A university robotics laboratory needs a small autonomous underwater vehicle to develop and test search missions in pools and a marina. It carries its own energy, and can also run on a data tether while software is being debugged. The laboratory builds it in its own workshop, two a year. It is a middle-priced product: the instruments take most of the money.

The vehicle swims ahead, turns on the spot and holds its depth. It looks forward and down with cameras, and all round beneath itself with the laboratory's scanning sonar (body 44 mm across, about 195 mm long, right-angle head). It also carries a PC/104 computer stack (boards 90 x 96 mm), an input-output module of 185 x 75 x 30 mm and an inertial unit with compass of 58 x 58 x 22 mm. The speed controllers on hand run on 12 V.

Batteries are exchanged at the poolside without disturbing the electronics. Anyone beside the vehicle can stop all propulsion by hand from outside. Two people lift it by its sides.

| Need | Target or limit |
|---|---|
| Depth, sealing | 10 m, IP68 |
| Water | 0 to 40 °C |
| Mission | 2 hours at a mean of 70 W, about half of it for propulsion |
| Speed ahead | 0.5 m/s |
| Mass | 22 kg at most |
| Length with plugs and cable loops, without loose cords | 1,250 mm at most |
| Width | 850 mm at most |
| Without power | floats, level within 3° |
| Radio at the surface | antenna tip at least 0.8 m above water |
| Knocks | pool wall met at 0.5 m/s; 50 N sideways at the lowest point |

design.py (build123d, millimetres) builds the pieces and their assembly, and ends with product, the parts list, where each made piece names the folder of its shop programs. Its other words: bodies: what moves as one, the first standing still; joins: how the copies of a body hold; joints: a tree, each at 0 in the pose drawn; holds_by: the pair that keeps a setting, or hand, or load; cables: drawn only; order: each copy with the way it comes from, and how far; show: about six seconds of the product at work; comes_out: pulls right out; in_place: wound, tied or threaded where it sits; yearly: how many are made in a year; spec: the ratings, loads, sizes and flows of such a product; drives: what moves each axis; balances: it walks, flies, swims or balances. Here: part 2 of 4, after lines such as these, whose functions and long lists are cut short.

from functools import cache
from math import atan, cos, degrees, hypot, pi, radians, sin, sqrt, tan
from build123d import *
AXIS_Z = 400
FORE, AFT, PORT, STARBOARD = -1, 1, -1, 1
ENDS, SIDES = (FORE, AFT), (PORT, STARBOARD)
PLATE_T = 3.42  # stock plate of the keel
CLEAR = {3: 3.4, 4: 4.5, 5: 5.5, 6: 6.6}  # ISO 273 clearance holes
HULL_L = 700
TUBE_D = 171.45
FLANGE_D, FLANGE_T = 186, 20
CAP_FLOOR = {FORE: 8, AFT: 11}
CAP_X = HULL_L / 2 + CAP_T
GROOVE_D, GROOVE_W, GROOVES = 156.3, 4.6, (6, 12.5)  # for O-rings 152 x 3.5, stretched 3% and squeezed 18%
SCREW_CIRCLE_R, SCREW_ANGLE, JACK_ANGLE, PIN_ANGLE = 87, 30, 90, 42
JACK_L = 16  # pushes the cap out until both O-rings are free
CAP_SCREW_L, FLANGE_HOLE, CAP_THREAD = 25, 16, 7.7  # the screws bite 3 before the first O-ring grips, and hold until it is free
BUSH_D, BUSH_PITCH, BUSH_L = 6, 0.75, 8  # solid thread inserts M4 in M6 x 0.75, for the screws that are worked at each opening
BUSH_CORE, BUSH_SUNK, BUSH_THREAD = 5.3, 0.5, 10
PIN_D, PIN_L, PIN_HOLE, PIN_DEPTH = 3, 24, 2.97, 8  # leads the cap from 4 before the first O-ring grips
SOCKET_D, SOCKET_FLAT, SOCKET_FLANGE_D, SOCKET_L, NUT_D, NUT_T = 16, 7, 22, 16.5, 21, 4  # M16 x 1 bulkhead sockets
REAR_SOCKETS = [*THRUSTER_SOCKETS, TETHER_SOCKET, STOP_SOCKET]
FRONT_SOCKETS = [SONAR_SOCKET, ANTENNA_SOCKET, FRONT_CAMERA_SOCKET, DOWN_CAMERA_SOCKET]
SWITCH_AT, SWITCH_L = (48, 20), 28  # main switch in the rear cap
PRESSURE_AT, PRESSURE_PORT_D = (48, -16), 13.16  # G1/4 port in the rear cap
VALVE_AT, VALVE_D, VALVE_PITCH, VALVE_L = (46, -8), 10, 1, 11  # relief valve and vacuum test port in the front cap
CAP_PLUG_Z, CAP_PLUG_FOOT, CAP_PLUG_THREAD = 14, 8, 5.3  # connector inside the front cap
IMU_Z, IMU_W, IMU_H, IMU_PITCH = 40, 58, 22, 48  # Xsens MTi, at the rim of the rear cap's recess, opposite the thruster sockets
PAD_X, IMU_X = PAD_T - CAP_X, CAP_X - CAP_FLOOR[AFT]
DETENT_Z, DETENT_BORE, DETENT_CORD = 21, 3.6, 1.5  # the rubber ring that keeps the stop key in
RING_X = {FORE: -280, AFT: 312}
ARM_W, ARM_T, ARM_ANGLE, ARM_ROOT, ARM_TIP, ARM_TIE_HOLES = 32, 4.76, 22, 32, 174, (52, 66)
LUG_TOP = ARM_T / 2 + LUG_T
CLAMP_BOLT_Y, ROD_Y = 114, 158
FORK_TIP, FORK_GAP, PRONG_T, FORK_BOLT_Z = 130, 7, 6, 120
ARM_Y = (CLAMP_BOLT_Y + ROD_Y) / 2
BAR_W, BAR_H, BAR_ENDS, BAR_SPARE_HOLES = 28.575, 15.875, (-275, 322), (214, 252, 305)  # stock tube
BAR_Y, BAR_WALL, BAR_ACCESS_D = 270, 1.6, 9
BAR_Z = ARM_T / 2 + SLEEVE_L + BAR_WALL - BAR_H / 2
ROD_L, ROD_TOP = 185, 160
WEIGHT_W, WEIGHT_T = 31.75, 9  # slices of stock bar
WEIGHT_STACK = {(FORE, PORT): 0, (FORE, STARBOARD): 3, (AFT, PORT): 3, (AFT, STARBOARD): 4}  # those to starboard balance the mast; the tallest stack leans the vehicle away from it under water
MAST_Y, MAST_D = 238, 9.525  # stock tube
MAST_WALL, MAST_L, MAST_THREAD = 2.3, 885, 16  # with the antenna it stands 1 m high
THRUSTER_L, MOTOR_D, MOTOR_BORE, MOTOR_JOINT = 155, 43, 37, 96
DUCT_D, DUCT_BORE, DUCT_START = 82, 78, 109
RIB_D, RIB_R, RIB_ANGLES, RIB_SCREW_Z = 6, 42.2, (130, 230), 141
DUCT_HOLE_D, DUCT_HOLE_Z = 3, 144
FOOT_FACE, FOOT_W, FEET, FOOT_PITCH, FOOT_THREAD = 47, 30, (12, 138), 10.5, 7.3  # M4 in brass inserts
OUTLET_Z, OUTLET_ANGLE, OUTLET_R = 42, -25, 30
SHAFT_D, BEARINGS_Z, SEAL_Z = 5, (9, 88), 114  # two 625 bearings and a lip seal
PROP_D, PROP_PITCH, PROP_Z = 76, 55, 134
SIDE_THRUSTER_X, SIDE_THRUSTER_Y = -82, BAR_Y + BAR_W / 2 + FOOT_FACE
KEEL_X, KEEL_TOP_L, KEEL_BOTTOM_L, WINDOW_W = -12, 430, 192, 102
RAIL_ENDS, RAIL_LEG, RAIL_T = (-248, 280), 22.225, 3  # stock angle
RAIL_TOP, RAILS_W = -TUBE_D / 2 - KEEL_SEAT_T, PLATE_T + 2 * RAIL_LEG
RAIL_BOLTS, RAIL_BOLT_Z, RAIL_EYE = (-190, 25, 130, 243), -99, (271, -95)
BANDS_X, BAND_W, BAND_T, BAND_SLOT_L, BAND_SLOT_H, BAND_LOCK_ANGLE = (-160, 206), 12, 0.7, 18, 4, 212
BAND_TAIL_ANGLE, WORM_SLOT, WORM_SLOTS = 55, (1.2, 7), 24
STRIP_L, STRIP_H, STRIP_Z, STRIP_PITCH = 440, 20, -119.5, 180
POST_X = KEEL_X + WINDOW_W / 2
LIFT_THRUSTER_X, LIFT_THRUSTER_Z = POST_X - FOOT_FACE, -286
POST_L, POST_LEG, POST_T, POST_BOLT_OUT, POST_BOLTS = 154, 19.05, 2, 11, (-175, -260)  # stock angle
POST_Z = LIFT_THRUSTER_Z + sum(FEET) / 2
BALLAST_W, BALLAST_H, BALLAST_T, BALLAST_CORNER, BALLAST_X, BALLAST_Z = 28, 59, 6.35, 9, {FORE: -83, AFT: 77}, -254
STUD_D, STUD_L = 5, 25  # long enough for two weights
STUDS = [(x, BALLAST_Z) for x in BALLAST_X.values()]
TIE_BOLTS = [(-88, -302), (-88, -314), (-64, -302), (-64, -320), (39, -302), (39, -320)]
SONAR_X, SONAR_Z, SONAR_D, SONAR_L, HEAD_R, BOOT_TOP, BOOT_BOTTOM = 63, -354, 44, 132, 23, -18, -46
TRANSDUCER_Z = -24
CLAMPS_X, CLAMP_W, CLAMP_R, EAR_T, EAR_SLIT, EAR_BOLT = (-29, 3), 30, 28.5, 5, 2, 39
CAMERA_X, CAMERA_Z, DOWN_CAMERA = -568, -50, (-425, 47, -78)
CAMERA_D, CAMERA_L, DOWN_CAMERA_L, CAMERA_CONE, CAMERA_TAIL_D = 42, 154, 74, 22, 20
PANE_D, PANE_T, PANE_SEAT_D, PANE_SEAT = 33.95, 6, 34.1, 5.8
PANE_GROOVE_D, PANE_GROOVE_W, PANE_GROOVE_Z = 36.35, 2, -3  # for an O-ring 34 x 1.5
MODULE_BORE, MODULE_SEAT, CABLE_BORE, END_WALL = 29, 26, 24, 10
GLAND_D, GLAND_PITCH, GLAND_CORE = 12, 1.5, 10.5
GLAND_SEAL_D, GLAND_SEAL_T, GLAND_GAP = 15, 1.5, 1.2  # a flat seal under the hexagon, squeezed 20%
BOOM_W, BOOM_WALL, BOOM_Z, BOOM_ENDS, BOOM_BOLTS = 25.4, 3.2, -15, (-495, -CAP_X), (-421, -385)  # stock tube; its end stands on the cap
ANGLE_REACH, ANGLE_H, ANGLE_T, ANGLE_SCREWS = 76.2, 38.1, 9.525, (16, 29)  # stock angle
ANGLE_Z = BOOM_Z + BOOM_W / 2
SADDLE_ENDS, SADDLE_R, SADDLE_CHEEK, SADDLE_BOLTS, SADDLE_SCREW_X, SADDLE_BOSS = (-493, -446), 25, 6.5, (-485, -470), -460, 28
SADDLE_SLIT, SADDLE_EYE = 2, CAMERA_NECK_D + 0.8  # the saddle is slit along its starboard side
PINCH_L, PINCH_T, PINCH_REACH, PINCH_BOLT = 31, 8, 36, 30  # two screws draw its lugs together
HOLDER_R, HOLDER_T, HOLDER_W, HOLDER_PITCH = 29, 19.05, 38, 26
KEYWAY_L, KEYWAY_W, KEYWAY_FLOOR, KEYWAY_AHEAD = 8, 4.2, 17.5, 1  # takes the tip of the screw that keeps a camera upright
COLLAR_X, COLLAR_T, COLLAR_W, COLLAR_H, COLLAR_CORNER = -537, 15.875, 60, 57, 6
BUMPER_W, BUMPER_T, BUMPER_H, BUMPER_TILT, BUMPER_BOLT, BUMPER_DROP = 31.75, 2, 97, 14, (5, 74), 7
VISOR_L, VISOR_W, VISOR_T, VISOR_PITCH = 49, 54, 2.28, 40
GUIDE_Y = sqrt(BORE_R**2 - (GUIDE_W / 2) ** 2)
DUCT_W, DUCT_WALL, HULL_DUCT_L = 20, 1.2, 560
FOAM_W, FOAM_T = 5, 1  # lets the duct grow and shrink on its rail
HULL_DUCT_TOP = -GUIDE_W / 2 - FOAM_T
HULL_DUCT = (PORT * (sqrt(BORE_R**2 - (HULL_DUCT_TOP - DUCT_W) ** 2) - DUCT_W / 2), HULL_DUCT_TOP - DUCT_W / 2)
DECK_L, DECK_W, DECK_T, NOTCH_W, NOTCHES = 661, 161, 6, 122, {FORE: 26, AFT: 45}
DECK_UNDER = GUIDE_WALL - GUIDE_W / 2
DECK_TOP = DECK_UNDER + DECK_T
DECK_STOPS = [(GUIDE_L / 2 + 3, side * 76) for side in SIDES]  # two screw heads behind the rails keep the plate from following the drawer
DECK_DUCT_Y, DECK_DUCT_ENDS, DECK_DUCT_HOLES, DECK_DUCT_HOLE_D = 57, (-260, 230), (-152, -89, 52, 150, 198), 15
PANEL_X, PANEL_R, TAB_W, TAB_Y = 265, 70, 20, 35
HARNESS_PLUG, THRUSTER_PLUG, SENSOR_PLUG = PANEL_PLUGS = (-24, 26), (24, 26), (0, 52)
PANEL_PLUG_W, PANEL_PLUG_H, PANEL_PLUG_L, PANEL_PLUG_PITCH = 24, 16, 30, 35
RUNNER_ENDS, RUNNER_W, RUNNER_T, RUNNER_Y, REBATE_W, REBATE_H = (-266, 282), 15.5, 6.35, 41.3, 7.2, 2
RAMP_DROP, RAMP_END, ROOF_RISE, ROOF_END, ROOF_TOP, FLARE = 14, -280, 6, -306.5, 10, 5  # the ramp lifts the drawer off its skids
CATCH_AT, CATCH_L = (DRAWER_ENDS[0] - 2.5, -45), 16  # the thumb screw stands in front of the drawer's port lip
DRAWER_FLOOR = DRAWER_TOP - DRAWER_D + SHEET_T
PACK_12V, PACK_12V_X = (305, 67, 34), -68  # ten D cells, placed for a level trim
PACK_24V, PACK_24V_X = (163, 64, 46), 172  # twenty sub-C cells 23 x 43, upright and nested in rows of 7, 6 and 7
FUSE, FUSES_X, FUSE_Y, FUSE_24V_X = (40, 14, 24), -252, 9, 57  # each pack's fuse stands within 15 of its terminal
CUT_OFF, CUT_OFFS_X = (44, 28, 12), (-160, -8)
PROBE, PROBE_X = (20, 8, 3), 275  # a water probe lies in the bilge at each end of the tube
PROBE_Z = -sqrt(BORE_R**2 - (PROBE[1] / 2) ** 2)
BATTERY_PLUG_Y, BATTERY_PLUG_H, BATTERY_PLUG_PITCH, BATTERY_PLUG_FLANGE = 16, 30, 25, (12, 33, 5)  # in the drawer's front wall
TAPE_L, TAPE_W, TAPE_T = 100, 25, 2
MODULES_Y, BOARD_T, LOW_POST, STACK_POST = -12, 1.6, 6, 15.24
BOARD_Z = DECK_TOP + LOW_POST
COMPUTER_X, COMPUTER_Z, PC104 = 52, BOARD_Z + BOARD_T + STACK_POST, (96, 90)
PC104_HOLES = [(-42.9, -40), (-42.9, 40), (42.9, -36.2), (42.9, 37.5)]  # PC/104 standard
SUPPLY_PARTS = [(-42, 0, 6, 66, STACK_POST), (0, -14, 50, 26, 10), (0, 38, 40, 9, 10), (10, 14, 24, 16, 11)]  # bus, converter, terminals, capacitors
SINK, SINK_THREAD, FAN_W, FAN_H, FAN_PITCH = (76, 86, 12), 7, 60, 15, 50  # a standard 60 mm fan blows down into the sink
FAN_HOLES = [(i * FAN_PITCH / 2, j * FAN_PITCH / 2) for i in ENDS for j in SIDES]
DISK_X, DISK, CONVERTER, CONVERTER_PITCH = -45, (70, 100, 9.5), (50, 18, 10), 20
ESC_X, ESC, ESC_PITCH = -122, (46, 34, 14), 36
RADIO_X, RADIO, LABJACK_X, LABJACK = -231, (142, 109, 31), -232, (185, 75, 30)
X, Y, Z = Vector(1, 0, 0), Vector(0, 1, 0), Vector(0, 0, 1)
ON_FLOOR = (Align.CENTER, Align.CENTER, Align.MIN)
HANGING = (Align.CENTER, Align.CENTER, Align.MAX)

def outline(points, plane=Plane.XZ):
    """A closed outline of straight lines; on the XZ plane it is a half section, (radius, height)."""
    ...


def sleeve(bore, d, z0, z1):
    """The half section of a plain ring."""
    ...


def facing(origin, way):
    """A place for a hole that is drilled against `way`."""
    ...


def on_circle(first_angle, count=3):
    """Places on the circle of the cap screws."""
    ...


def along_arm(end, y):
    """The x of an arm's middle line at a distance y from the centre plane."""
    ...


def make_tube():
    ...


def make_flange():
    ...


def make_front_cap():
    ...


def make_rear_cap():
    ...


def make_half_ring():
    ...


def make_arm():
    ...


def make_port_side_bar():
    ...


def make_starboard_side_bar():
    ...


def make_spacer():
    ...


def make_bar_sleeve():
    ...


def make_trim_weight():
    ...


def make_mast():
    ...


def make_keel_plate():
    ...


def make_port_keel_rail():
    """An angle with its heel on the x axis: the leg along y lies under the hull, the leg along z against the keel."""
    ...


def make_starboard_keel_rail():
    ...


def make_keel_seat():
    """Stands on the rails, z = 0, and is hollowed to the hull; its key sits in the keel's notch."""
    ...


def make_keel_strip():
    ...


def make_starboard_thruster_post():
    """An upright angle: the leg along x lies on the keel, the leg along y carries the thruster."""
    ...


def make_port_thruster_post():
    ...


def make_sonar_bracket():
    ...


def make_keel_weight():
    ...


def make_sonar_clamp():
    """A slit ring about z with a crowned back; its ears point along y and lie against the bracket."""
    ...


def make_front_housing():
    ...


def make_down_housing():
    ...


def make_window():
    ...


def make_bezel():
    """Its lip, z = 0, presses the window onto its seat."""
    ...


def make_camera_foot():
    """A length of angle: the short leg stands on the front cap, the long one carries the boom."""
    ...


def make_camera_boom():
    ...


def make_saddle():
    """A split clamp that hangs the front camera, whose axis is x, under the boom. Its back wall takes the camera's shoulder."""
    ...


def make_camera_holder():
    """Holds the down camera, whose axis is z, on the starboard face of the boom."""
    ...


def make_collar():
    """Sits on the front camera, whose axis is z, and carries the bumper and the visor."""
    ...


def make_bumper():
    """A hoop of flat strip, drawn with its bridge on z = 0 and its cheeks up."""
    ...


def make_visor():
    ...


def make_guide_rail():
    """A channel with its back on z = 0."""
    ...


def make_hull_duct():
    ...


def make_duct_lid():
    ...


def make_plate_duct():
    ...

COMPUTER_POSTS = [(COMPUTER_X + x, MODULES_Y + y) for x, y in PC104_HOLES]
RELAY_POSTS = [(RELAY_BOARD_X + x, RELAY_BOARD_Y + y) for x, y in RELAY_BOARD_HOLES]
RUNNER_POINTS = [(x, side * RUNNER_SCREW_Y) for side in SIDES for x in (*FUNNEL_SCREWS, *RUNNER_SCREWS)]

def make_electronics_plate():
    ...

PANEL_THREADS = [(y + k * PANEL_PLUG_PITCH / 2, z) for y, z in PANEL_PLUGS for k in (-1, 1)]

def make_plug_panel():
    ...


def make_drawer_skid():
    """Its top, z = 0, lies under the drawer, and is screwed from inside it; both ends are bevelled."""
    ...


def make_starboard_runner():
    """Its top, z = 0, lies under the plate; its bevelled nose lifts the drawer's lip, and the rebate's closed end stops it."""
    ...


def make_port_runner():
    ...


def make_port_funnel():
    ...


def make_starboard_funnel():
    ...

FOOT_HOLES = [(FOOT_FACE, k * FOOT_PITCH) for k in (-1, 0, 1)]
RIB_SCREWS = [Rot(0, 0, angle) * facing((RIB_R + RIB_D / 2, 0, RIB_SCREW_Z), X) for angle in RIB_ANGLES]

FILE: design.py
def make_thruster_housing():
    with BuildPart() as housing:
        Cylinder(MOTOR_D / 2, MOTOR_JOINT, align=ON_FLOOR)
        fillet(housing.edges().sort_by(Axis.Z)[0], 9)
        with Locations((0, 0, 10)):
            Box(3, MOTOR_D + 3, MOTOR_JOINT - 10, align=ON_FLOOR)
        with Locations(facing((0, 0, FEET[0] - 2), X)):
            Cylinder(7, FOOT_FACE - 10, align=ON_FLOOR)
        with BuildSketch(Plane.YZ.offset(FOOT_FACE)):
            with Locations((0, FEET[0])):
                RectangleRounded(FOOT_W, 2 * FEET[0], 4)
        extrude(amount=-12)
        with Locations(facing((0, 0, OUTLET_Z), X.rotate(Axis.Z, OUTLET_ANGLE))):
            Cone(7, 4.5, OUTLET_R, align=ON_FLOOR)
        with Locations((0, 0, MOTOR_JOINT)):
            CounterBoreHole(8, MOTOR_BORE / 2, MOTOR_JOINT - BEARINGS_Z[0] - 5, MOTOR_JOINT - BEARINGS_Z[0])
            Hole(5, MOTOR_JOINT - BEARINGS_Z[0] + 1)
        with Locations(*[facing((x, y, FEET[0]), X) for x, y in FOOT_HOLES]):
            Hole(2, FOOT_THREAD)
    return housing.part


def make_thruster_duct():
    """The tail cone with the rear bearing and the shaft seal, four struts and the nozzle."""
    r, bore, seat = MOTOR_D / 2, MOTOR_BORE / 2, BEARINGS_Z[1]
    with BuildPart() as duct:
        with BuildSketch(Plane.XZ):
            with BuildLine():
                Polyline((DUCT_D / 2, DUCT_START + 12), (DUCT_D / 2, THRUSTER_L), (DUCT_BORE / 2, THRUSTER_L), (DUCT_BORE / 2, DUCT_START + 10))
                TangentArc((DUCT_BORE / 2, DUCT_START + 10), (DUCT_D / 2, DUCT_START), tangent=(0, -1))
                Line((DUCT_D / 2, DUCT_START), (DUCT_D / 2 + 1.5, DUCT_START))
                TangentArc((DUCT_D / 2, DUCT_START + 12), (DUCT_D / 2 + 1.5, DUCT_START), tangent=(0, -1))
            make_face()
        revolve(axis=Axis.Z)
        with Locations((0, 0, DUCT_START + 2)), PolarLocations(10, 4, start_angle=45):
            Box(DUCT_D / 2 - 10.2, 2, 8, align=(Align.MIN, Align.CENTER, Align.MIN))
        revolve(outline([(8, seat), (bore, seat), (bore, seat + 2.5), (bore - 1.2, seat + 2.5), (bore - 1.2, seat + 4.7), (bore, seat + 4.7), (bore, MOTOR_JOINT), (r, MOTOR_JOINT),
                         (r, DUCT_START), (10, SEAL_Z + 6), (6, SEAL_Z + 6), (6, SEAL_Z), (5, SEAL_Z), (5, seat + 5), (8, seat + 5)]), Axis.Z)
        with Locations((0, 0, MOTOR_JOINT)), PolarLocations(r - 1, 2, start_angle=90):
            Box(2.5, 3, DUCT_START - MOTOR_JOINT, align=(Align.MIN, Align.CENTER, Align.MIN))
        with Locations(*[Rot(0, 0, angle) * Pos(RIB_R, 0, DUCT_START) for angle in RIB_ANGLES]):
            Cylinder(RIB_D / 2, THRUSTER_L - DUCT_START, align=ON_FLOOR)
        with Locations(*RIB_SCREWS):
            CounterBoreHole(1, 2, 1, 5)
        with Locations(*[facing((0, side * DUCT_D / 2, DUCT_HOLE_Z), side * Y) for side in SIDES]):
            Hole(DUCT_HOLE_D / 2, DUCT_D - DUCT_BORE)
        with BuildSketch(Plane.XY.offset(FEET[1])):
            Rectangle(FOOT_FACE, FOOT_W, align=(Align.MIN, Align.CENTER))
            Circle(DUCT_BORE / 2 + 0.5, mode=Mode.SUBTRACT)
        extrude(amount=7, both=True)
        with Locations(*[facing((x, y, FEET[1]), X) for x, y in FOOT_HOLES]):
            Hole(2, FOOT_THREAD)
    return duct.part


def make_thruster_stator():
    """Steel can with two magnets and two brushes"""
    start = BEARINGS_Z[0] + 5
    with BuildPart() as stator:
        revolve(sleeve(MOTOR_BORE - 3, MOTOR_BORE, start, BEARINGS_Z[1]), Axis.Z)
        with BuildSketch(Plane.XY.offset(34)):
            Circle(MOTOR_BORE / 2 - 1)
            Circle(12, mode=Mode.SUBTRACT)
            Rectangle(MOTOR_BORE, 8, mode=Mode.SUBTRACT)
        extrude(amount=44)
        with Locations((0, 0, 22)), PolarLocations(5.1, 2):
            Box(12.5, 4, 6, align=(Align.MIN, Align.CENTER, Align.CENTER))
    return stator.part


def make_thruster_armature():
    """Shaft, commutator, windings and laminations, with a flat for the propeller"""
    with BuildPart() as armature:
        for d, z0, z1 in ((SHAFT_D, BEARINGS_Z[0], PROP_Z + 12), (7, BEARINGS_Z[0] + 5, BEARINGS_Z[1]), (10, 17, 27), (20, 29, 83), (23.2, 35, 77)):
            with Locations((0, 0, z0)):
                Cylinder(d / 2, z1 - z0, align=ON_FLOOR)
        with Locations((2, 0, PROP_Z - 12)):
            Box(2, SHAFT_D, 24, align=(Align.MIN, Align.CENTER, Align.MIN), mode=Mode.SUBTRACT)
    return armature.part


def make_propeller():
    """Two right-handed blades of constant pitch."""
    with BuildPart() as blade:
        for r, chord, thick in ((6, 14, 3.4), (15, 21, 2.8), (24, 27, 2.2), (32, 24, 1.6), (PROP_D / 2 - 0.6, 11, 1)):
            angle = atan(PROP_PITCH / (2 * pi * r))
            with BuildSketch(Plane(origin=(r, 0, 0), x_dir=(0, cos(angle), sin(angle)), z_dir=X)):
                with BuildLine():
                    ThreePointArc((-chord / 2, 0), (0, thick / 2), (chord / 2, 0))
                    ThreePointArc((chord / 2, 0), (0, -thick / 2), (-chord / 2, 0))
                make_face()
        loft()
    with BuildPart() as propeller:
        with BuildSketch(Plane.XZ):
            with BuildLine():
                Polyline((0, 20), (0, -12), (9, -12), (9, 9))
                TangentArc((9, 9), (0, 20), tangent=(0, 1))
            make_face()
        revolve(axis=Axis.Z)
        with PolarLocations(0, 2):
            add(blade.part)
        with BuildSketch(Plane.XY.offset(-12)):
            Circle(SHAFT_D / 2)
            with Locations((3, 0)):
                Rectangle(2, SHAFT_D, mode=Mode.SUBTRACT)
        extrude(amount=24, mode=Mode.SUBTRACT)
    return propeller.part


def make_ring(bore, d, height):
    with BuildPart() as ring:
        revolve(sleeve(bore, d, 0, height), Axis.Z)
    return ring.part


# ---------------------------------------------------------------- the bought sonar: the origin is where its two axes cross


def make_sonar_housing():
    with BuildPart() as housing:
        Sphere(HEAD_R, arc_size1=0, align=ON_FLOOR)
        Cylinder(HEAD_R, -BOOT_TOP, align=HANGING)
        with Locations(facing((0, 0, 0), -X)):
            Cylinder(SONAR_D / 2, SONAR_L, align=ON_FLOOR)
        chamfer(housing.edges().sort_by(Axis.X)[0], 2)
        revolve(outline([(-HEAD_R - 1, SONAR_D / 2), (-HEAD_R - 1.6, SONAR_D / 2 - 0.6), (-HEAD_R - 2.2, SONAR_D / 2), (-HEAD_R - 1.6, HEAD_R)]), Axis.X, mode=Mode.SUBTRACT)
        with Locations(facing((-SONAR_L, 0, 0), X)), PolarLocations(SONAR_D / 2, 4, start_angle=45):
            Box(3, 2.5, 11, align=ON_FLOOR, mode=Mode.SUBTRACT)
        with Locations(facing((-HEAD_R - 2, 0, 0), -X)):
            Cylinder(18, SONAR_L - HEAD_R - 2, align=ON_FLOOR, mode=Mode.SUBTRACT)
        with Locations(facing((0, 0, 0), -X)):
            Cylinder(3, SONAR_L, align=ON_FLOOR, mode=Mode.SUBTRACT)
        with Locations((0, 0, 8)):
            Hole(15, 2 * HEAD_R)
        with Locations((0, 0, BOOT_TOP)):
            Hole(HEAD_R - 1.5, HEAD_R)
    return housing.part


def make_sonar_boot():
    with BuildPart() as boot:
        with Locations((0, 0, BOOT_TOP)):
            Cylinder(HEAD_R - 1.5, BOOT_TOP - BOOT_BOTTOM, align=HANGING)
            fillet(boot.edges().sort_by(Axis.Z)[0], 4)
            Hole(HEAD_R - 4, BOOT_TOP - BOOT_BOTTOM - 3)
    return boot.part


def make_sonar_stepper():
    """The stator between its two bearing shields"""
    with BuildPart() as stepper:
        revolve(outline([(2.02, 8), (15, 8), (15, -16), (2.02, -16), (2.02, -12), (7.3, -12), (7.3, 4), (2.02, 4)]), Axis.Z)
    return stepper.part


def make_sonar_rotor():
    """The stepper's rotor and shaft, with a flat for the transducer"""
    with BuildPart() as rotor:
        revolve(outline([(0, 7), (2, 7), (2, 3.9), (7, 3.9), (7, -11.9), (2, -11.9), (2, TRANSDUCER_Z - 8), (0, TRANSDUCER_Z - 8)]), Axis.Z)
        with Locations((2.5, 0, TRANSDUCER_Z)):
            Box(2, 4, 8, align=HANGING, mode=Mode.SUBTRACT)
    return rotor.part


def make_sonar_transducer():
    """The ceramic bar in its backing"""
    with BuildPart() as transducer:
        Box(10, 33, 16, align=HANGING)
        with BuildSketch():
            Circle(2)
            with Locations((2.5, 0)):
                Rectangle(2, 4, mode=Mode.SUBTRACT)
        extrude(amount=-8, mode=Mode.SUBTRACT)
    return transducer.part


def make_sonar_board():
    with BuildPart() as board:
        with Locations((-SONAR_L / 2 - 11, 0, 0)):
            Box(SONAR_L - 34, 35.9, BOARD_T)
            with GridLocations(30, 0, 3, 1):
                Box(14, 14, 6)
    return board.part


def make_sonar_plug():
    """The end cap with its moulded plug, along z."""
    with BuildPart() as plug:
        revolve(outline([(0, -5), (18, -5), (18, 0), (19, 0), (19, 6), (16, 6), (16, 18), (19, 18), (19, 22), (13, 30), (6, 31), (5, 38), (0, 38)]), Axis.Z)
    return plug.part


# ---------------------------------------------------------------- other bought units


def make_band_clamp():
    """A worm-drive band about z, round the hull and under the keel rails; y is up."""
    corner = (RAILS_W / 2, RAIL_TOP - RAIL_T)
    with BuildPart() as band:
        with BuildSketch():
            for grow, mode in ((BAND_T, Mode.ADD), (0, Mode.SUBTRACT)):
                r, x, y = TUBE_D / 2 + grow, corner[0] + grow / 3, corner[1] - grow
                touch = Vector(x, y).normalized().rotate(Axis.Z, degrees(atan(sqrt(x * x + y * y - r * r) / r))) * r
                with BuildLine():
                    Polyline((-touch.X, touch.Y), (-x, y), (x, y), touch)
                    ThreePointArc(touch, (0, r), (-touch.X, touch.Y))
                make_face(mode=mode)
        extrude(amount=BAND_W / 2, both=True)
        past_lock = Plane.XZ.rotated((0, 0, BAND_LOCK_ANGLE - 6.5))
        for gap, angle in ((0, 1), (0.2, BAND_TAIL_ANGLE)):  # the free end lies back over the band
            r = TUBE_D / 2 + BAND_T + gap
            revolve(outline([(r, -BAND_W / 2), (r + BAND_T, -BAND_W / 2), (r + BAND_T, BAND_W / 2), (r, BAND_W / 2)], past_lock), -Axis.Z, angle)
        with PolarLocations(r - 0.1, WORM_SLOTS, start_angle=BAND_LOCK_ANGLE - BAND_TAIL_ANGLE - 3, angular_range=BAND_TAIL_ANGLE - 6):
            Box(2 * BAND_T, *WORM_SLOT, align=(Align.MIN, Align.CENTER, Align.CENTER), mode=Mode.SUBTRACT)
    return band.part


def make_band_lock():
    """The band's worm in its housing."""
    with BuildPart() as lock:
        with Locations((TUBE_D / 2, 0, 0)):
            Box(9, 18, BAND_W + 2, align=(Align.MIN, Align.CENTER, Align.CENTER))
            with Locations(facing((5, 0, 0), Y)):
                Cylinder(3.6, 16, align=ON_FLOOR)
        Cylinder(TUBE_D / 2 + BAND_T, BAND_W + 2, mode=Mode.SUBTRACT)
    return lock.part


def make_bulkhead(above, below):
    """A flange on the cap's outer face, z = 0, and a shank with a flat; above and below: the rest of the half section."""
    r = SOCKET_D / 2
    with BuildPart() as body:
        revolve(outline([*above, (SOCKET_FLANGE_D / 2, 2.5), (SOCKET_FLANGE_D / 2, 0), (r, 0), (r, -SOCKET_L), *below]), Axis.Z)
        with Locations((0, SOCKET_FLAT, 0)):
            Box(SOCKET_D, r, SOCKET_L, align=(Align.CENTER, Align.MIN, Align.MAX), mode=Mode.SUBTRACT)
    return body.part


def make_socket(ways):
    """IP68 bulkhead socket."""
    with BuildPart() as socket:
        add(make_bulkhead([(0, 9), (6.5, 9), (6.5, 2.5)], [(0, -SOCKET_L)]))
        with Locations((0, 0, -SOCKET_L)), PolarLocations(3.5 if ways > 1 else 0, ways):
            Cylinder(0.7 if ways > 2 else 1.2, 3, align=HANGING)
    return socket.part


def make_potting():
    """Resin that is poured over a socket's nut; z = 0 is the floor of the cap's recess."""
    r = NUT_D / 2
    with BuildPart() as potting:
        revolve(outline([(r, 0), (r + 2.5, 0), (r + 2, NUT_T - 0.5), (r + 0.5, NUT_T + 1.2), (SOCKET_D / 2, NUT_T + 1.2), (SOCKET_D / 2, NUT_T), (r, NUT_T)]), Axis.Z)
    return potting.part


def make_main_switch():
    return make_bulkhead([(0, -6), (3, -6), (3, 2.5)], [(6.5, -SOCKET_L), (6.5, -SWITCH_L), (0, -SWITCH_L)])


def make_switch_knob():
    with BuildPart() as knob:
        revolve(outline([(0, -6), (2.95, -6), (2.95, 2.8), (9, 2.8), (9, 6), (0, 6)]), Axis.Z)
        with BuildSketch(Plane.XY.offset(6)):
            SlotOverall(17, 5, rotation=90)
        extrude(amount=8)
    return knob.part


def make_stop_switch():
    """A plug with a microswitch under a sealed diaphragm, the floor of its seat. The flared mouth lets the key go when it is pulled aslant."""
    low, high, groove = DETENT_Z - 1, DETENT_Z + 1, DETENT_BORE / 2 + DETENT_CORD
    with BuildPart() as switch:
        add(make_plug([(9, 3), (10, 8), (10, 18), (6, 24)]))
        revolve(outline([(0, 17), (2.5, 17), (2.5, low), (groove, low), (groove, high), (2.5, high), (2.5, high + 0.7), (4, 24), (0, 24)]), Axis.Z, mode=Mode.SUBTRACT)
    return switch.part


def make_stop_key():
    """All acetal, so that the compass doesn't feel it. Its bead snaps behind the rubber ring, and its tip holds the contact closed."""
    neck = DETENT_BORE / 2 + 0.12 * DETENT_CORD
    with BuildPart() as key:
        revolve(outline([(0, 17), (1.5, 17), (2.3, 18), (2.3, DETENT_Z - 1.2), (neck, DETENT_Z - 0.4), (neck, DETENT_Z + 1), (3.7, 24), (5.5, 24), (5, 32), (3, 34), (0, 34)]), Axis.Z)
    return key.part


def make_relief_valve():
    """z = 0 is the cap's outer face."""
    with BuildPart() as valve:
        revolve(outline([(2, -VALVE_L), (VALVE_D / 2, -VALVE_L), (VALVE_D / 2, 0), (8, 0), (8, 2), (4, 2), (4, 1), (2, 1)]), Axis.Z)
        with BuildSketch(Plane.XY.offset(2)):
            RegularPolygon(8, 6, major_radius=False)
            Circle(4, mode=Mode.SUBTRACT)
        extrude(amount=5)
    return valve.part


def make_valve_plug():
    """Holds the poppet and its spring; it is unscrewed to vent the hull or to connect the vacuum pump."""
    with BuildPart() as plug:
        revolve(outline([(0, 1), (4, 1), (4, 7), (7, 7), (7, 12), (6, 13), (0, 13)]), Axis.Z)
        with Locations((0, 0, 13)), PolarLocations(3.5, 4):
            Hole(0.8, 3)
    return plug.part


def make_plug(profile):
    """What screws onto a socket's nose."""
    with BuildPart() as plug:
        revolve(outline([(0, 9), (6.5, 9), (6.5, 3), *profile, (0, profile[-1][1])]), Axis.Z)
    return plug.part


def make_pressure_sensor():
    with BuildPart() as sensor:
        revolve(outline([(1.5, 10), (PRESSURE_PORT_D / 2, 10), (PRESSURE_PORT_D / 2, 0), (10, 0), (10, -50), (6, -52), (6, -60), (0, -60), (0, 2), (1.5, 2)]), Axis.Z)
        with BuildSketch():
            RegularPolygon(10.5, 6, major_radius=False)
        extrude(amount=-8)
    return sensor.part


def make_inertial_unit():
    with BuildPart() as unit:
        with BuildSketch():
            RectangleRounded(IMU_W, IMU_W, 4)
        extrude(amount=IMU_H)
        with Locations((0, 0, IMU_H)), GridLocations(IMU_PITCH, IMU_PITCH, 2, 2):
            Box(11, 11, IMU_H - 2, align=HANGING, mode=Mode.SUBTRACT)
            Hole(CLEAR[4] / 2)
    return unit.part


def make_module(size, corner=3):
    """A boxed module that stands on z = 0."""
    with BuildPart() as module:
        with BuildSketch():
            RectangleRounded(*size[:2], corner)
        extrude(amount=size[2])
        chamfer(module.edges().group_by(Axis.Z)[-1], min(corner, size[2]) / 4)
    return module.part


def make_labjack():
    """The lid is stepped down along both sides for the screw terminals, and the front end to a fixing tab."""
    with BuildPart() as labjack:
        add(make_module(LABJACK, 6))
        with Locations((0, 0, LABJACK[2])), GridLocations(0, LABJACK[1] - 12, 1, 2):
            Box(LABJACK[0] - 40, 14, 14, align=HANGING, mode=Mode.SUBTRACT)
        with Locations((0, 0, LABJACK[2] - 14)), GridLocations(23, LABJACK[1] - 16, 6, 2):
            Box(20, 8, 10, align=ON_FLOOR)
        with Locations((-LABJACK[0] / 2, 0, LABJACK[2])):
            Box(28, LABJACK[1], LABJACK[2] - 4, align=HANGING, mode=Mode.SUBTRACT)
            with Locations((7, -18), (7, 18)):
                Hole(2)
    return labjack.part


def make_thruster_pack():
    """Two rows of cells that lie end to end in a shrunk sleeve."""
    length, width, height = PACK_12V
    with BuildPart() as pack:
        with BuildSketch(Plane.YZ):
            with Locations((0, height / 2)):
                RectangleRounded(width, height, 16.5)
            with Locations((0, height)):
                Circle(1.5, mode=Mode.SUBTRACT)
        extrude(amount=length / 2, both=True)
    return pack.part


def make_battery_connector(size):
    """A mated pair. The flange lies behind the drawer's wall, z = 0, and the plug stands out in front."""
    with BuildPart() as pair:
        Box(*BATTERY_PLUG_FLANGE, align=HANGING)
        Box(*size[:2], 2 * size[2] + 4)
        with GridLocations(0, BATTERY_PLUG_PITCH, 1, 2):
            Hole(1.5)
    return pair.part


def make_pc104_board(parts):
    """A PC/104 board; parts: (x, y, length, width, height) of what stands on it."""
    with BuildPart() as board:
        Box(*PC104, BOARD_T, align=ON_FLOOR)
        for x, y, *size in parts:
            with Locations((x, y, BOARD_T)):
                Box(*size, align=ON_FLOOR)
        with Locations(*PC104_HOLES):
            Hole(1.6)
    return board.part


def make_heat_sink():
    with BuildPart() as sink:
        Box(*SINK, align=ON_FLOOR)
        with Locations((0, 0, SINK[2])):
            with GridLocations(0, 7, 1, 11):
                Box(SINK[0], 3.5, 7, align=HANGING, mode=Mode.SUBTRACT)
            with Locations(*FAN_HOLES):
                Cylinder(3.5, SINK[2], align=HANGING)
                Hole(1.5, SINK_THREAD)
    return sink.part


def make_fan_frame():
    with BuildPart() as frame:
        with BuildSketch():
            RectangleRounded(FAN_W, FAN_W, 4)
            Circle(FAN_W / 2 - 1.5, mode=Mode.SUBTRACT)
            with Locations(*FAN_HOLES):
                Circle(CLEAR[3] / 2, mode=Mode.SUBTRACT)
        extrude(amount=FAN_H)
        with BuildSketch():
            Circle(12)
            with PolarLocations(0, 2, start_angle=45, angular_range=180):
                Rectangle(FAN_W, 3)
            Circle(1.5, mode=Mode.SUBTRACT)
        extrude(amount=2.5)
    return frame.part


def make_fan_rotor():
    with BuildPart() as rotor:
        revolve(outline([(0, 0), (1.5, 0), (1.5, 3), (12, 3), (12, FAN_H - 1), (0, FAN_H - 1)]), Axis.Z)
        with Locations((0, 0, FAN_H / 2 + 1)), PolarLocations(18.5, 7):
            Box(17, 1, 12, rotation=(45, 0, 0))
    return rotor.part


def make_panel_plug():
    """A mated pair of multi-way housings; the flange lies on z = 0."""
    with BuildPart() as plug:
        Box(PANEL_PLUG_W, PANEL_PLUG_H, PANEL_PLUG_L)
        Box(PANEL_PLUG_PITCH + 7, 10, 1.5, align=ON_FLOOR)
        with GridLocations(PANEL_PLUG_PITCH, 0, 2, 1):
            Hole(CLEAR[3] / 2)
    return plug.part


def make_cap_connector():
    """A mated pair that lies on z = 0 and parts along x; the cap's half has a foot."""
    with BuildPart() as pair:
        Box(PANEL_PLUG_L, PANEL_PLUG_W, PANEL_PLUG_H, align=ON_FLOOR)
        with Locations((CAP_PLUG_FOOT, 0, 0)):
            Box(10, PANEL_PLUG_PITCH + 7, 1.5, align=ON_FLOOR)
            with GridLocations(0, PANEL_PLUG_PITCH, 1, 2):
                Hole(CLEAR[3] / 2)
    return pair.part


def make_camera_module():
    with BuildPart() as module:
        revolve(outline([(0, 0), (MODULE_BORE / 2 - 0.2, 0), (MODULE_BORE / 2 - 0.2, BOARD_T), (8, BOARD_T), (8, 9), (7, 9), (7, 18), (0, 18)]), Axis.Z)
    return module.part


def make_antenna():
    with BuildPart() as antenna:
        revolve(outline([(0, -12), (3, -12), (3, 0), (6, 0), (6, 25), (4, 108), (0, 110)]), Axis.Z)
    return antenna.part


def make_post(length):
    """Hexagon spacer M3, male below and female above."""
    with BuildPart() as post:
        with BuildSketch():
            RegularPolygon(2.5, 6, major_radius=False)
        extrude(amount=length)
        Cylinder(1.5, DECK_T, align=HANGING)
        with Locations((0, 0, length)):
            Hole(1.5, 5.2)
    return post.part


# ---------------------------------------------------------------- standard parts

ACROSS_FLATS = {4: 7, 5: 8, 6: 10}


@cache
def make_button_screw(d, length):
    r, h = 0.95 * d if d < 6 else 5.25, 0.55 * d
    with BuildPart() as screw:
        revolve(outline([(0, -length), (d / 2, -length), (d / 2, 0), (r, 0), (r, 0.15 * h), (0.85 * r, 0.5 * h), (0.42 * r, h), (0, h)]), Axis.Z)
        with BuildSketch(Plane.XY.offset(h)):
            RegularPolygon(0.32 * d, 6, major_radius=False)
        extrude(amount=-0.6 * h, mode=Mode.SUBTRACT)
    return screw.part


@cache
def make_hex_bolt(d, length):
    with BuildPart() as bolt:
        with BuildSketch():
            RegularPolygon(ACROSS_FLATS[d] / 2, 6, major_radius=False)
        extrude(amount=min(0.7 * d, 4))
        Cylinder(d / 2, length, align=HANGING)
    return bolt.part


@cache
def make_stud(d, length, socket=0):
    with BuildPart() as stud:
        Cylinder(d / 2, length, align=HANGING)
        if socket:
            with BuildSketch():
                RegularPolygon(socket / 2, 6, major_radius=False)
            extrude(amount=-2.5, mode=Mode.SUBTRACT)
    return stud.part


@cache
def make_nut(d, height, locking=0):
    with BuildPart() as nut:
        with BuildSketch():
            RegularPolygon(ACROSS_FLATS[d] / 2, 6, major_radius=False)
        extrude(amount=height)
        if locking:
            Cylinder(0.46 * ACROSS_FLATS[d], height + locking, align=ON_FLOOR)
        Hole(d / 2)
    return nut.part


def make_socket_screw():
    """ISO 4762 M3 x 6."""
    with BuildPart() as screw:
        revolve(outline([(0, -6), (1.5, -6), (1.5, 0), (2.75, 0), (2.75, 3), (0, 3)]), Axis.Z)
        with BuildSketch(Plane.XY.offset(3)):
            RegularPolygon(1.25, 6, major_radius=False)
        extrude(amount=-1.6, mode=Mode.SUBTRACT)
    return screw.part


def make_thumb_screw():
    """DIN 464 M4."""
    with BuildPart() as screw:
        revolve(outline([(0, -CATCH_L), (2, -CATCH_L), (2, 0), (4, 0), (4, 6), (8, 6), (8, 9.5), (0, 9.5)]), Axis.Z)
    return screw.part


def make_wing_nut():
    with BuildPart() as nut:
        Cone(5, 4, 6.5, align=ON_FLOOR)
        extrude(outline([(-4, 2.3), (4, 2.3), (12.5, 10), (11, 13), (7, 13), (3.5, 6.5), (-3.5, 6.5), (-7, 13), (-11, 13), (-12.5, 10)]), amount=1, both=True)
        Hole(2.5)
    return nut.part


def make_dowel(d, length):
    with BuildPart() as dowel:
        Cylinder(d / 2, length, align=ON_FLOOR)
        chamfer(dowel.edges().filter_by(GeomType.CIRCLE), 0.3)
    return dowel.part


def make_o_ring(bore, cord):
    with BuildPart() as ring:
        Torus((bore + cord) / 2, cord / 2)
    return ring.part


def make_gland():
    with BuildPart() as gland:
        revolve(outline([(2.5, -8), (6, -8), (6, 5.5), (8.4, 5.5), (8.4, 16), (6, 22), (2.5, 22)]), Axis.Z)
        with BuildSketch():
            RegularPolygon(7.5, 6, major_radius=False)
            Circle(2.5, mode=Mode.SUBTRACT)
        extrude(amount=3.5)
    return gland.part


def make_insert():
    with BuildPart() as insert:
        revolve(sleeve(4, 5, -6, 0), Axis.Z)
    return insert.part


# ---------------------------------------------------------------- places


def at(x, y, z, way=Z, across=None):
    """A place on the vehicle, with the piece's z along `way` and its x along `across`."""
    return Plane(origin=(x, y, z + AXIS_Z), z_dir=way, x_dir=across or (Y if abs(way.X) > 0.9 else X)).location


def on_end(end, x, y=0, z=0):
    """A place at one end of the hull, x from the middle, looking outward."""
    return at(end * x, y, z, end * X, end * Y)


def on_keel(x, z, side, out=0):
    """A place `out` from one face of the keel plate, looking away from it."""
    return at(x, side * (PLATE_T / 2 + out), z, side * Y)


def upright(y, x=0, z=0):
    """The place of a flat piece of the keel whose starboard face is at y."""
    return at(x, y, z, -Y)


CORNERS = [(end, side) for end in ENDS for side in SIDES]
THRUSTERS = {"port propeller": at(SIDE_THRUSTER_X, -SIDE_THRUSTER_Y, BAR_Z, X, Y),
             "starboard propeller": at(SIDE_THRUSTER_X, SIDE_THRUSTER_Y, BAR_Z, X, -Y),
             "vertical propeller": at(LIFT_THRUSTER_X, 0, LIFT_THRUSTER_Z)}
SONAR = at(SONAR_X, 0, SONAR_Z)
CAMERAS = [at(CAMERA_X, 0, CAMERA_Z, -X, -Y), at(*DOWN_CAMERA, -Z, Y)]
SOCKETS = [*(on_end(AFT, CAP_X, *p) for p in REAR_SOCKETS), *(on_end(FORE, CAP_X, *p) for p in FRONT_SOCKETS)]
MAIN_SWITCH, VALVE = on_end(AFT, CAP_X, *SWITCH_AT), on_end(FORE, CAP_X, *VALVE_AT)
NUT_SEATS = [on_end(end, CAP_X - CAP_FLOOR[end], *p) for end, places in ((AFT, [SWITCH_AT, *REAR_SOCKETS]), (FORE, FRONT_SOCKETS)) for p in places]
CAMERA_TAILS = [place * Pos(0, 0, -length) * Rot(180, 0, 0) for place, length in zip(CAMERAS, (CAMERA_L, DOWN_CAMERA_L))]
MAST = (along_arm(FORE, MAST_Y), -MAST_Y)
NUT_H = 5.2
MAST_Z = ARM_T / 2 + NUT_H
WEIGHTS_Z = LUG_TOP + NUT_H
TRIM = [(*corner, k) for corner, count in WEIGHT_STACK.items() for k in range(count)]
KEEL_BOLTS = [*((x, RAIL_BOLT_Z, RAIL_T) for x in RAIL_BOLTS), *((KEEL_X + k * STRIP_PITCH, STRIP_Z, PLATE_T) for k in (-1, 0, 1)),
              *((POST_X + POST_BOLT_OUT, z, POST_T) for z in POST_BOLTS)]
TAPED_Z = DECK_TOP + TAPE_T
CONVERTERS_Z = TAPED_Z + DISK[2] + TAPE_T
LABJACK_Z = TAPED_Z + RADIO[2] + TAPE_T

DECK_TAPES = [at(ESC_X, MODULES_Y, DECK_TOP, Z, Y), at(DISK_X, MODULES_Y, DECK_TOP, Z, Y), *(at(RADIO_X + k * 45, MODULES_Y, DECK_TOP, Z, Y) for k in ENDS)]
UPPER_TAPES = [at(DISK_X, MODULES_Y, CONVERTERS_Z - TAPE_T, Z, Y), *(at(RADIO_X, k * 20, LABJACK_Z - TAPE_T) for k in SIDES)]
PACKS_Z = DRAWER_FLOOR + TAPE_T
CUT_OFFS_Z = PACKS_Z + PACK_12V[2] + TAPE_T
DRAWER_TAPES = [*(at(x, 0, DRAWER_FLOOR) for x in (PACK_12V_X - 70, PACK_12V_X + 90, PACK_24V_X, FUSES_X + 10)),
                *(at(x, 0, CUT_OFFS_Z - TAPE_T) for x in (CUT_OFFS_X[0] + 20, (CUT_OFFS_X[1] + FUSE_24V_X) / 2))]
BUMPER_WAY, BUMPER_ACROSS = (-Z).rotate(Axis.Y, BUMPER_TILT), (-X).rotate(Axis.Y, BUMPER_TILT)

if __name__ == "__main__":
    flange, half_ring, arm, bar_sleeve, spacer = make_flange(), make_half_ring(), make_arm(), make_bar_sleeve(), make_spacer()
    trim_weight, keel_strip, keel_seat, potting = make_trim_weight(), make_keel_strip(), make_keel_seat(), make_potting()
    sonar_clamp, band_clamp, guide_rail, window, bezel = make_sonar_clamp(), make_band_clamp(), make_guide_rail(), make_window(), make_bezel()
    housing, duct, stator, armature, propeller = make_thruster_housing(), make_thruster_duct(), make_thruster_stator(), make_thruster_armature(), make_propeller()
    inner_ring, outer_ring, shaft_seal, housing_seal = make_ring(SHAFT_D, 8.5, 5), make_ring(8.6, 16, 5), make_ring(SHAFT_D + 0.06, 12, 5), make_o_ring(34.6, 1.2)
    socket_nut, plug = make_ring(SOCKET_D, NUT_D, NUT_T), make_plug([(8.5, 3), (8.5, 15), (7, 16), (7, 30), (4, 38)])
    cap_seal, window_seal, gland, camera_module = make_o_ring(GROOVE_D, 3.45), make_o_ring(34, 1.5), make_gland(), make_camera_module()
    lock_nut_4, lock_nut_6, nut_6, wing_nut = make_nut(4, 3.2, 1.8), make_nut(6, NUT_H, 1.8), make_nut(6, NUT_H), make_wing_nut()
    tape, converter, controller, fuse = make_module((TAPE_L, TAPE_W, TAPE_T), 1), make_module(CONVERTER), make_module(ESC), make_module(FUSE)
    low_post, stack_post, panel_plug, dowel = make_post(LOW_POST), make_post(STACK_POST), make_panel_plug(), make_dowel(PIN_D, PIN_L)
    skid, thread_insert, probe = make_drawer_skid(), make_ring(4, BUSH_D, BUSH_L), make_module(PROBE, 1)
    thrusters = list(THRUSTERS.values())
    assembly = Compound(children=[
        at(0, 0, 0) * make_tube(),  # Hull tube-1
        *[on_end(end, HULL_L / 2 - FLANGE_T) * flange for end in ENDS],  # End flange
        on_end(FORE, HULL_L / 2) * make_front_cap(),  # Front cap-1
        on_end(AFT, HULL_L / 2) * make_rear_cap(),  # Rear cap-1
        *[on_end(end, HULL_L / 2 - z) * cap_seal for end in ENDS for z in GROOVES],  # Cap O-ring
        *[on_end(end, HULL_L / 2 - BUSH_SUNK - BUSH_L) * Pos(*p) * thread_insert for end in ENDS for p in on_circle(SCREW_ANGLE)],  # Thread insert
        *[on_end(end, CAP_X - BUSH_SUNK - BUSH_L) * Pos(*p) * thread_insert for end in ENDS for p in on_circle(JACK_ANGLE)],  # Thread insert
        *[on_end(end, CAP_X) * Pos(*p) * make_button_screw(4, CAP_SCREW_L) for end in ENDS for p in on_circle(SCREW_ANGLE)],  # Cap screw
        *[on_end(end, HULL_L / 2 + JACK_L + 0.5) * Pos(*p) * make_stud(4, JACK_L, 2) for end in ENDS for p in on_circle(JACK_ANGLE)],  # Extraction screw
        *[on_end(end, HULL_L / 2 - PIN_DEPTH) * Pos(*on_circle(PIN_ANGLE)[0]) * dowel for end in ENDS],  # Locating pin
        *[place * make_socket(2) for place in SOCKETS[:3]],  # Thruster socket
        SOCKETS[3] * make_socket(8),  # Tether socket-1
        SOCKETS[4] * make_socket(3),  # Stop socket-1
        SOCKETS[5] * make_socket(6),  # Sonar socket-1
        SOCKETS[6] * make_socket(1),  # Antenna socket-1
        *[place * make_socket(4) for place in SOCKETS[7:]],  # Camera socket
        MAIN_SWITCH * make_main_switch(),  # Main switch-1
        MAIN_SWITCH * make_switch_knob(),  # Main switch knob-1
        *[place * Pos(0, 0, -NUT_T) * socket_nut for place in NUT_SEATS],  # Socket nut
        *[place * Rot(180, 0, 0) * potting for place in NUT_SEATS],  # Potting
        *[place * plug for place in SOCKETS[:3]],  # Thruster plug
        SOCKETS[3] * make_plug([(8.5, 3), (8.5, 10), (7.5, 11)]),  # Tether blank-1
        SOCKETS[4] * make_stop_switch(),  # Stop switch-1
        SOCKETS[4] * make_stop_key(),  # Stop switch key-1
        SOCKETS[4] * Pos(0, 0, DETENT_Z) * make_o_ring(DETENT_BORE, DETENT_CORD),  # Stop switch detent ring-1
        SOCKETS[5] * plug,  # Sonar plug-1
        SOCKETS[6] * plug,  # Antenna plug-1
        *[place * plug for place in SOCKETS[7:]],  # Camera plug
        VALVE * make_relief_valve(),  # Relief valve-1
        VALVE * make_valve_plug(),  # Relief valve plug-1
        at(PAD_X, 0, CAP_PLUG_Z, X) * make_cap_connector(),  # Cap connector-1
        on_end(AFT, IMU_X, *PRESSURE_AT) * make_pressure_sensor(),  # Pressure sensor-1
        at(IMU_X, 0, IMU_Z, -X) * make_inertial_unit(),  # Inertial unit-1
        *[at(IMU_X - 2, i * IMU_PITCH / 2, IMU_Z + j * IMU_PITCH / 2, -X) * make_button_screw(4, 8) for i in SIDES for j in (-1, 1)],  # Short screw

        *[at(RING_X[end], 0, 0, X, up * Y) * half_ring for end in ENDS for up in (-1, 1)],  # Half ring
        *[at(RING_X[end], side * ARM_Y, -end * side * ARM_T / 2, end * side * Z, (side * Y).rotate(Axis.Z, end * side * ARM_ANGLE)) * arm for end, side in CORNERS],  # Arm
        *[at(RING_X[end], side * CLAMP_BOLT_Y, LUG_TOP) * make_hex_bolt(6, 35) for end, side in CORNERS],  # Ring bolt
        *[at(RING_X[end], -FORK_GAP / 2 - PRONG_T, FORK_BOLT_Z, -Y) * make_hex_bolt(6, 30) for end in ENDS],  # Fork bolt
        *[at(RING_X[end], side * y, -LUG_TOP, -Z) * lock_nut_6 for y in (CLAMP_BOLT_Y, ROD_Y) for end, side in CORNERS],  # Frame lock nut
        *[at(along_arm(end, BAR_Y), side * BAR_Y, -ARM_T / 2, -Z) * lock_nut_6 for end, side in CORNERS],  # Frame lock nut
        *[at(RING_X[end], FORK_GAP / 2 + PRONG_T, FORK_BOLT_Z, Y) * lock_nut_6 for end in ENDS],  # Frame lock nut
        *[at(along_arm(end, BAR_Y), side * BAR_Y, ARM_T / 2) * bar_sleeve for end, side in CORNERS],  # Bar sleeve
        *[at(RING_X[end], -FORK_GAP / 2, FORK_BOLT_Z, Y) * spacer for end in ENDS],  # Spacer
        at(0, -BAR_Y, BAR_Z) * make_port_side_bar(),  # Port side bar-1
        at(0, BAR_Y, BAR_Z) * make_starboard_side_bar(),  # Starboard side bar-1
        *[at(along_arm(end, BAR_Y), side * BAR_Y, BAR_Z + BAR_H / 2) * make_button_screw(6, 35) for end, side in CORNERS],  # Bar screw
        *[at(RING_X[end], side * ROD_Y, ROD_TOP) * make_stud(6, ROD_L) for end, side in CORNERS],  # Trim rod
        *[at(RING_X[end], side * ROD_Y, LUG_TOP) * nut_6 for end, side in CORNERS],  # Rod nut
        *[at(RING_X[end], side * ROD_Y, WEIGHTS_Z + WEIGHT_STACK[end, side] * WEIGHT_T) * nut_6 for end, side in CORNERS],  # Rod nut
        *[at(RING_X[end], side * ROD_Y, WEIGHTS_Z + k * WEIGHT_T) * trim_weight for end, side, k in TRIM],  # Trim weight
        at(*MAST, MAST_Z + 13) * make_stud(6, 40),  # Mast stud-1
        *[at(*MAST, up * ARM_T / 2, up * Z) * nut_6 for up in (-1, 1)],  # Rod nut
        at(*MAST, MAST_Z) * make_mast(),  # Mast-1
        at(*MAST, MAST_Z + MAST_L) * make_antenna(),  # Antenna-1

        *[place * housing for place in thrusters],  # Thruster housing
        *[place * duct for place in thrusters],  # Thruster duct
        *[place * stator for place in thrusters],  # Thruster motor stator
        *[place * armature for place in thrusters],  # Thruster motor rotor
        *[place * Pos(0, 0, PROP_Z) * propeller for place in thrusters],  # Propeller
        *[place * Pos(0, 0, z) * inner_ring for place in thrusters for z in BEARINGS_Z],  # Motor bearing inner ring
        *[place * Pos(0, 0, z) * outer_ring for place in thrusters for z in BEARINGS_Z],  # Motor bearing outer ring
        *[place * Pos(0, 0, SEAL_Z) * shaft_seal for place in thrusters],  # Thruster lip seal
        *[place * Pos(0, 0, BEARINGS_Z[1] + 3.6) * housing_seal for place in thrusters],  # Thruster housing seal
        *[place * rib * Pos(0, 0, -1) * make_button_screw(2, 4) for place in thrusters for rib in RIB_SCREWS],  # Thruster duct screw
        *[at(SIDE_THRUSTER_X + z, side * (BAR_Y + BAR_W / 2 - BAR_WALL), BAR_Z, -side * Y) * make_button_screw(4, 8) for side in SIDES for z in FEET],  # Short screw
        *[at(POST_X + POST_T, side * FOOT_PITCH, LIFT_THRUSTER_Z + z, X) * make_button_screw(4, 8) for side in SIDES for z in FEET],  # Short screw

        upright(PLATE_T / 2) * make_keel_plate(),  # Keel plate-1
        at(0, -PLATE_T / 2, RAIL_TOP, -Z) * make_port_keel_rail(),  # Port keel rail-1
        at(0, PLATE_T / 2, RAIL_TOP, Y) * make_starboard_keel_rail(),  # Starboard keel rail-1
        *[upright(side * PLATE_T + PLATE_T / 2, KEEL_X, STRIP_Z) * keel_strip for side in SIDES],  # Keel strip
        at(POST_X, -PLATE_T / 2, POST_Z, -Z) * make_port_thruster_post(),  # Port thruster post-1
        at(POST_X, PLATE_T / 2, POST_Z) * make_starboard_thruster_post(),  # Starboard thruster post-1
        *[on_keel(x, z, PORT, t) * make_hex_bolt(4, 16) for x, z, t in KEEL_BOLTS],  # Keel bolt
        *[on_keel(x, z, STARBOARD, t) * lock_nut_4 for x, z, t in KEEL_BOLTS],  # Lock nut
        *[at(x, 0, RAIL_TOP) * keel_seat for x in BANDS_X],  # Keel seat
        *[at(x, 0, 0, X) * band_clamp for x in BANDS_X],  # Band clamp
        *[at(x, 0, 0, X) * Rot(0, 0, BAND_LOCK_ANGLE) * make_band_lock() for x in BANDS_X],  # Band lock
        upright(-PLATE_T / 2) * make_sonar_bracket(),  # Sonar bracket-1
        *[on_keel(x, z, PORT, PLATE_T) * make_button_screw(4, 14) for x, z in TIE_BOLTS],  # Bracket screw
        *[on_keel(x, z, STARBOARD) * lock_nut_4 for x, z in TIE_BOLTS],  # Lock nut
        *[at(x, 0, SONAR_Z, X) * sonar_clamp for x in CLAMPS_X],  # Sonar clamp
        *[on_keel(x, SONAR_Z + EAR_BOLT, PORT, PLATE_T) * make_button_screw(4, 25) for x in CLAMPS_X],  # Sonar clamp screw
        *[on_keel(x, SONAR_Z + EAR_BOLT, STARBOARD, 2 * EAR_T + EAR_SLIT - PLATE_T) * lock_nut_4 for x in CLAMPS_X],  # Lock nut
        *[on_keel(x, z, PORT, -PLATE_T) * make_dowel(STUD_D, STUD_L) for x, z in STUDS],  # Weight stud
        upright(-PLATE_T / 2, BALLAST_X[AFT], BALLAST_Z) * make_keel_weight(),  # Keel weight-1
        *[on_keel(BALLAST_X[end], BALLAST_Z, PORT, out) * Rot(0, 0, 60) * wing_nut for end, out in zip(ENDS, (0, BALLAST_T))],  # Wing nut
        SONAR * make_sonar_stepper(),  # Sonar stepper motor-1
        SONAR * make_sonar_rotor(),  # Sonar motor rotor-1
        SONAR * Pos(0, 0, TRANSDUCER_Z) * make_sonar_transducer(),  # Sonar transducer-1
        SONAR * make_sonar_housing(),  # Sonar housing-1
        SONAR * make_sonar_boot(),  # Sonar boot window-1
        SONAR * make_sonar_board(),  # Sonar board-1
        at(SONAR_X - SONAR_L, 0, SONAR_Z, -X) * make_sonar_plug(),  # Sonar end cap-1
        at(SONAR_X - SONAR_L - 6, 0, SONAR_Z, -X) * make_ring(32, 36, 12),  # Sonar lock ring-1

        at(-CAP_X, 0, ANGLE_Z, Z, -X) * make_camera_foot(),  # Camera foot-1
        *[at(-CAP_X - ANGLE_T, 0, z, -X) * make_button_screw(4, 16) for z in ANGLE_SCREWS],  # Foot screw
        at(0, 0, BOOM_Z) * make_camera_boom(),  # Camera boom-1
        *[at(x, 0, BOOM_Z - BOOM_W / 2, -Z) * make_button_screw(4, 45) for x in BOOM_BOLTS],  # Boom screw
        *[at(x, 0, ANGLE_Z + ANGLE_T) * lock_nut_4 for x in BOOM_BOLTS],  # Lock nut
        at(0, 0, CAMERA_Z) * make_saddle(),  # Camera saddle-1
        *[at(x, -BOOM_W / 2 - SADDLE_CHEEK, BOOM_Z, -Y) * make_button_screw(4, 45) for x in SADDLE_BOLTS],  # Boom screw
        *[at(x, BOOM_W / 2 + SADDLE_CHEEK, BOOM_Z, Y) * lock_nut_4 for x in SADDLE_BOLTS],  # Lock nut
        *[at(x, PINCH_BOLT, CAMERA_Z + SADDLE_SLIT / 2 + PINCH_T) * make_button_screw(4, 25) for x in SADDLE_BOLTS],  # Saddle clamp screw
        *[at(x, PINCH_BOLT, CAMERA_Z - SADDLE_SLIT / 2 - PINCH_T, -Z) * lock_nut_4 for x in SADDLE_BOLTS],  # Lock nut
        at(SADDLE_SCREW_X, -SADDLE_BOSS, CAMERA_Z, -Y) * make_insert(),  # Saddle insert-1
        at(SADDLE_SCREW_X, -SADDLE_BOSS, CAMERA_Z, -Y) * make_button_screw(4, 10),  # Saddle screw-1
        at(*DOWN_CAMERA[:2], BOOM_Z) * make_camera_holder(),  # Camera holder-1
        *[at(DOWN_CAMERA[0] + k * HOLDER_PITCH / 2, -BOOM_W / 2, BOOM_Z, -Y) * make_button_screw(4, 35) for k in ENDS],  # Holder screw
        CAMERAS[0] * make_front_housing(),  # Front camera housing-1
        CAMERAS[1] * make_down_housing(),  # Down camera housing-1
        *[place * Pos(0, 0, -MODULE_SEAT) * camera_module for place in CAMERAS],  # Camera module
        *[place * Pos(0, 0, PANE_GROOVE_Z) * window_seal for place in CAMERAS],  # Window O-ring
        *[place * Pos(0, 0, -PANE_SEAT) * window for place in CAMERAS],  # Camera window
        *[place * Pos(0, 0, PANE_T - PANE_SEAT) * bezel for place in CAMERAS],  # Bezel
        *[place * make_ring(GLAND_D, GLAND_SEAL_D, GLAND_SEAL_T) for place in CAMERA_TAILS],  # Gland seal
        *[place * Pos(0, 0, GLAND_GAP) * gland for place in CAMERA_TAILS],  # Cable gland
        at(COLLAR_X, 0, CAMERA_Z, X) * make_collar(),  # Camera collar-1
        at(COLLAR_X, 0, CAMERA_Z - CAMERA_D / 2 - 8, -Z) * make_stud(4, 8, 2),  # Set screw-1
        at(DOWN_CAMERA[0], DOWN_CAMERA[1] + KEYWAY_FLOOR + 12, BOOM_Z, Y) * make_stud(4, 12, 2),  # Holder set screw-1
        at(COLLAR_X, 0, CAMERA_Z - BUMPER_DROP, BUMPER_WAY, BUMPER_ACROSS) * Pos(-BUMPER_BOLT[0], 0, -BUMPER_BOLT[1]) * make_bumper(),  # Bumper-1
        *[at(COLLAR_X, side * (COLLAR_W / 2 + BUMPER_T), CAMERA_Z - BUMPER_DROP, side * Y) * make_button_screw(4, 8) for side in SIDES],  # Short screw
        at(COLLAR_X, 0, CAMERA_Z + COLLAR_H / 2) * make_visor(),  # Visor-1
        *[at(COLLAR_X, side * VISOR_PITCH / 2, CAMERA_Z + COLLAR_H / 2 + VISOR_T) * make_button_screw(3, 6) for side in SIDES],  # Small screw

        *[at(0, side * GUIDE_Y, 0, -side * Y) * guide_rail for side in SIDES],  # Guide rail
        at(0, *HULL_DUCT) * make_hull_duct(),  # Hull duct-1
        at(0, *HULL_DUCT) * make_duct_lid(),  # Duct lid-1
        at(0, HULL_DUCT[0] + PORT * (DUCT_W - FOAM_W) / 2, HULL_DUCT_TOP) * make_module((HULL_DUCT_L, FOAM_W, FOAM_T), 0.4),  # Foam tape-1
        *[at(end * PROBE_X, 0, PROBE_Z) * probe for end in ENDS],  # Water probe
        at(0, 0, DECK_UNDER) * make_electronics_plate(),  # Electronics plate-1
        *[at(x, y, DECK_TOP) * make_socket_screw() for x, y in DECK_STOPS],  # Plate stop screw
        at(0, DECK_DUCT_Y, DECK_TOP + DUCT_W / 2) * make_plate_duct(),  # Plate duct-1
        at(PANEL_X - DECK_T / 2, 0, 0, X) * make_plug_panel(),  # Plug panel-1
        at(PANEL_X + DECK_T / 2, *HARNESS_PLUG, X) * panel_plug,  # Harness connector-1
        at(PANEL_X + DECK_T / 2, *THRUSTER_PLUG, X) * panel_plug,  # Thruster connector-1
        at(PANEL_X + DECK_T / 2, *SENSOR_PLUG, X) * panel_plug,  # Sensor connector-1
        *[at(PANEL_X + DECK_T / 2 + 1.5, y, z, X) * make_button_screw(3, 8) for y, z in PANEL_THREADS],  # Panel screw
        at(0, 0, DECK_UNDER) * make_port_runner(),  # Port runner-1
        at(0, 0, DECK_UNDER) * make_starboard_runner(),  # Starboard runner-1
        at(0, 0, DECK_UNDER) * make_port_funnel(),  # Port drawer funnel-1
        at(0, 0, DECK_UNDER) * make_starboard_funnel(),  # Starboard drawer funnel-1
        at(*CATCH_AT, DECK_UNDER + ROOF_TOP) * make_insert(),  # Funnel insert-1
        at(*CATCH_AT, DECK_UNDER + ROOF_TOP) * make_thumb_screw(),  # Drawer thumb screw-1
        *[at(x, y, DECK_UNDER - RUNNER_T, -Z) * make_button_screw(3, 12) for x, y in RUNNER_POINTS],  # Runner screw
        *[at(x, y, DECK_TOP) * low_post for x, y in COMPUTER_POSTS + RELAY_POSTS],  # Board spacer
        *[at(x, y, BOARD_Z + BOARD_T) * stack_post for x, y in COMPUTER_POSTS],  # Stack spacer
        at(COMPUTER_X, MODULES_Y, BOARD_Z) * make_pc104_board(SUPPLY_PARTS),  # Power supply board-1
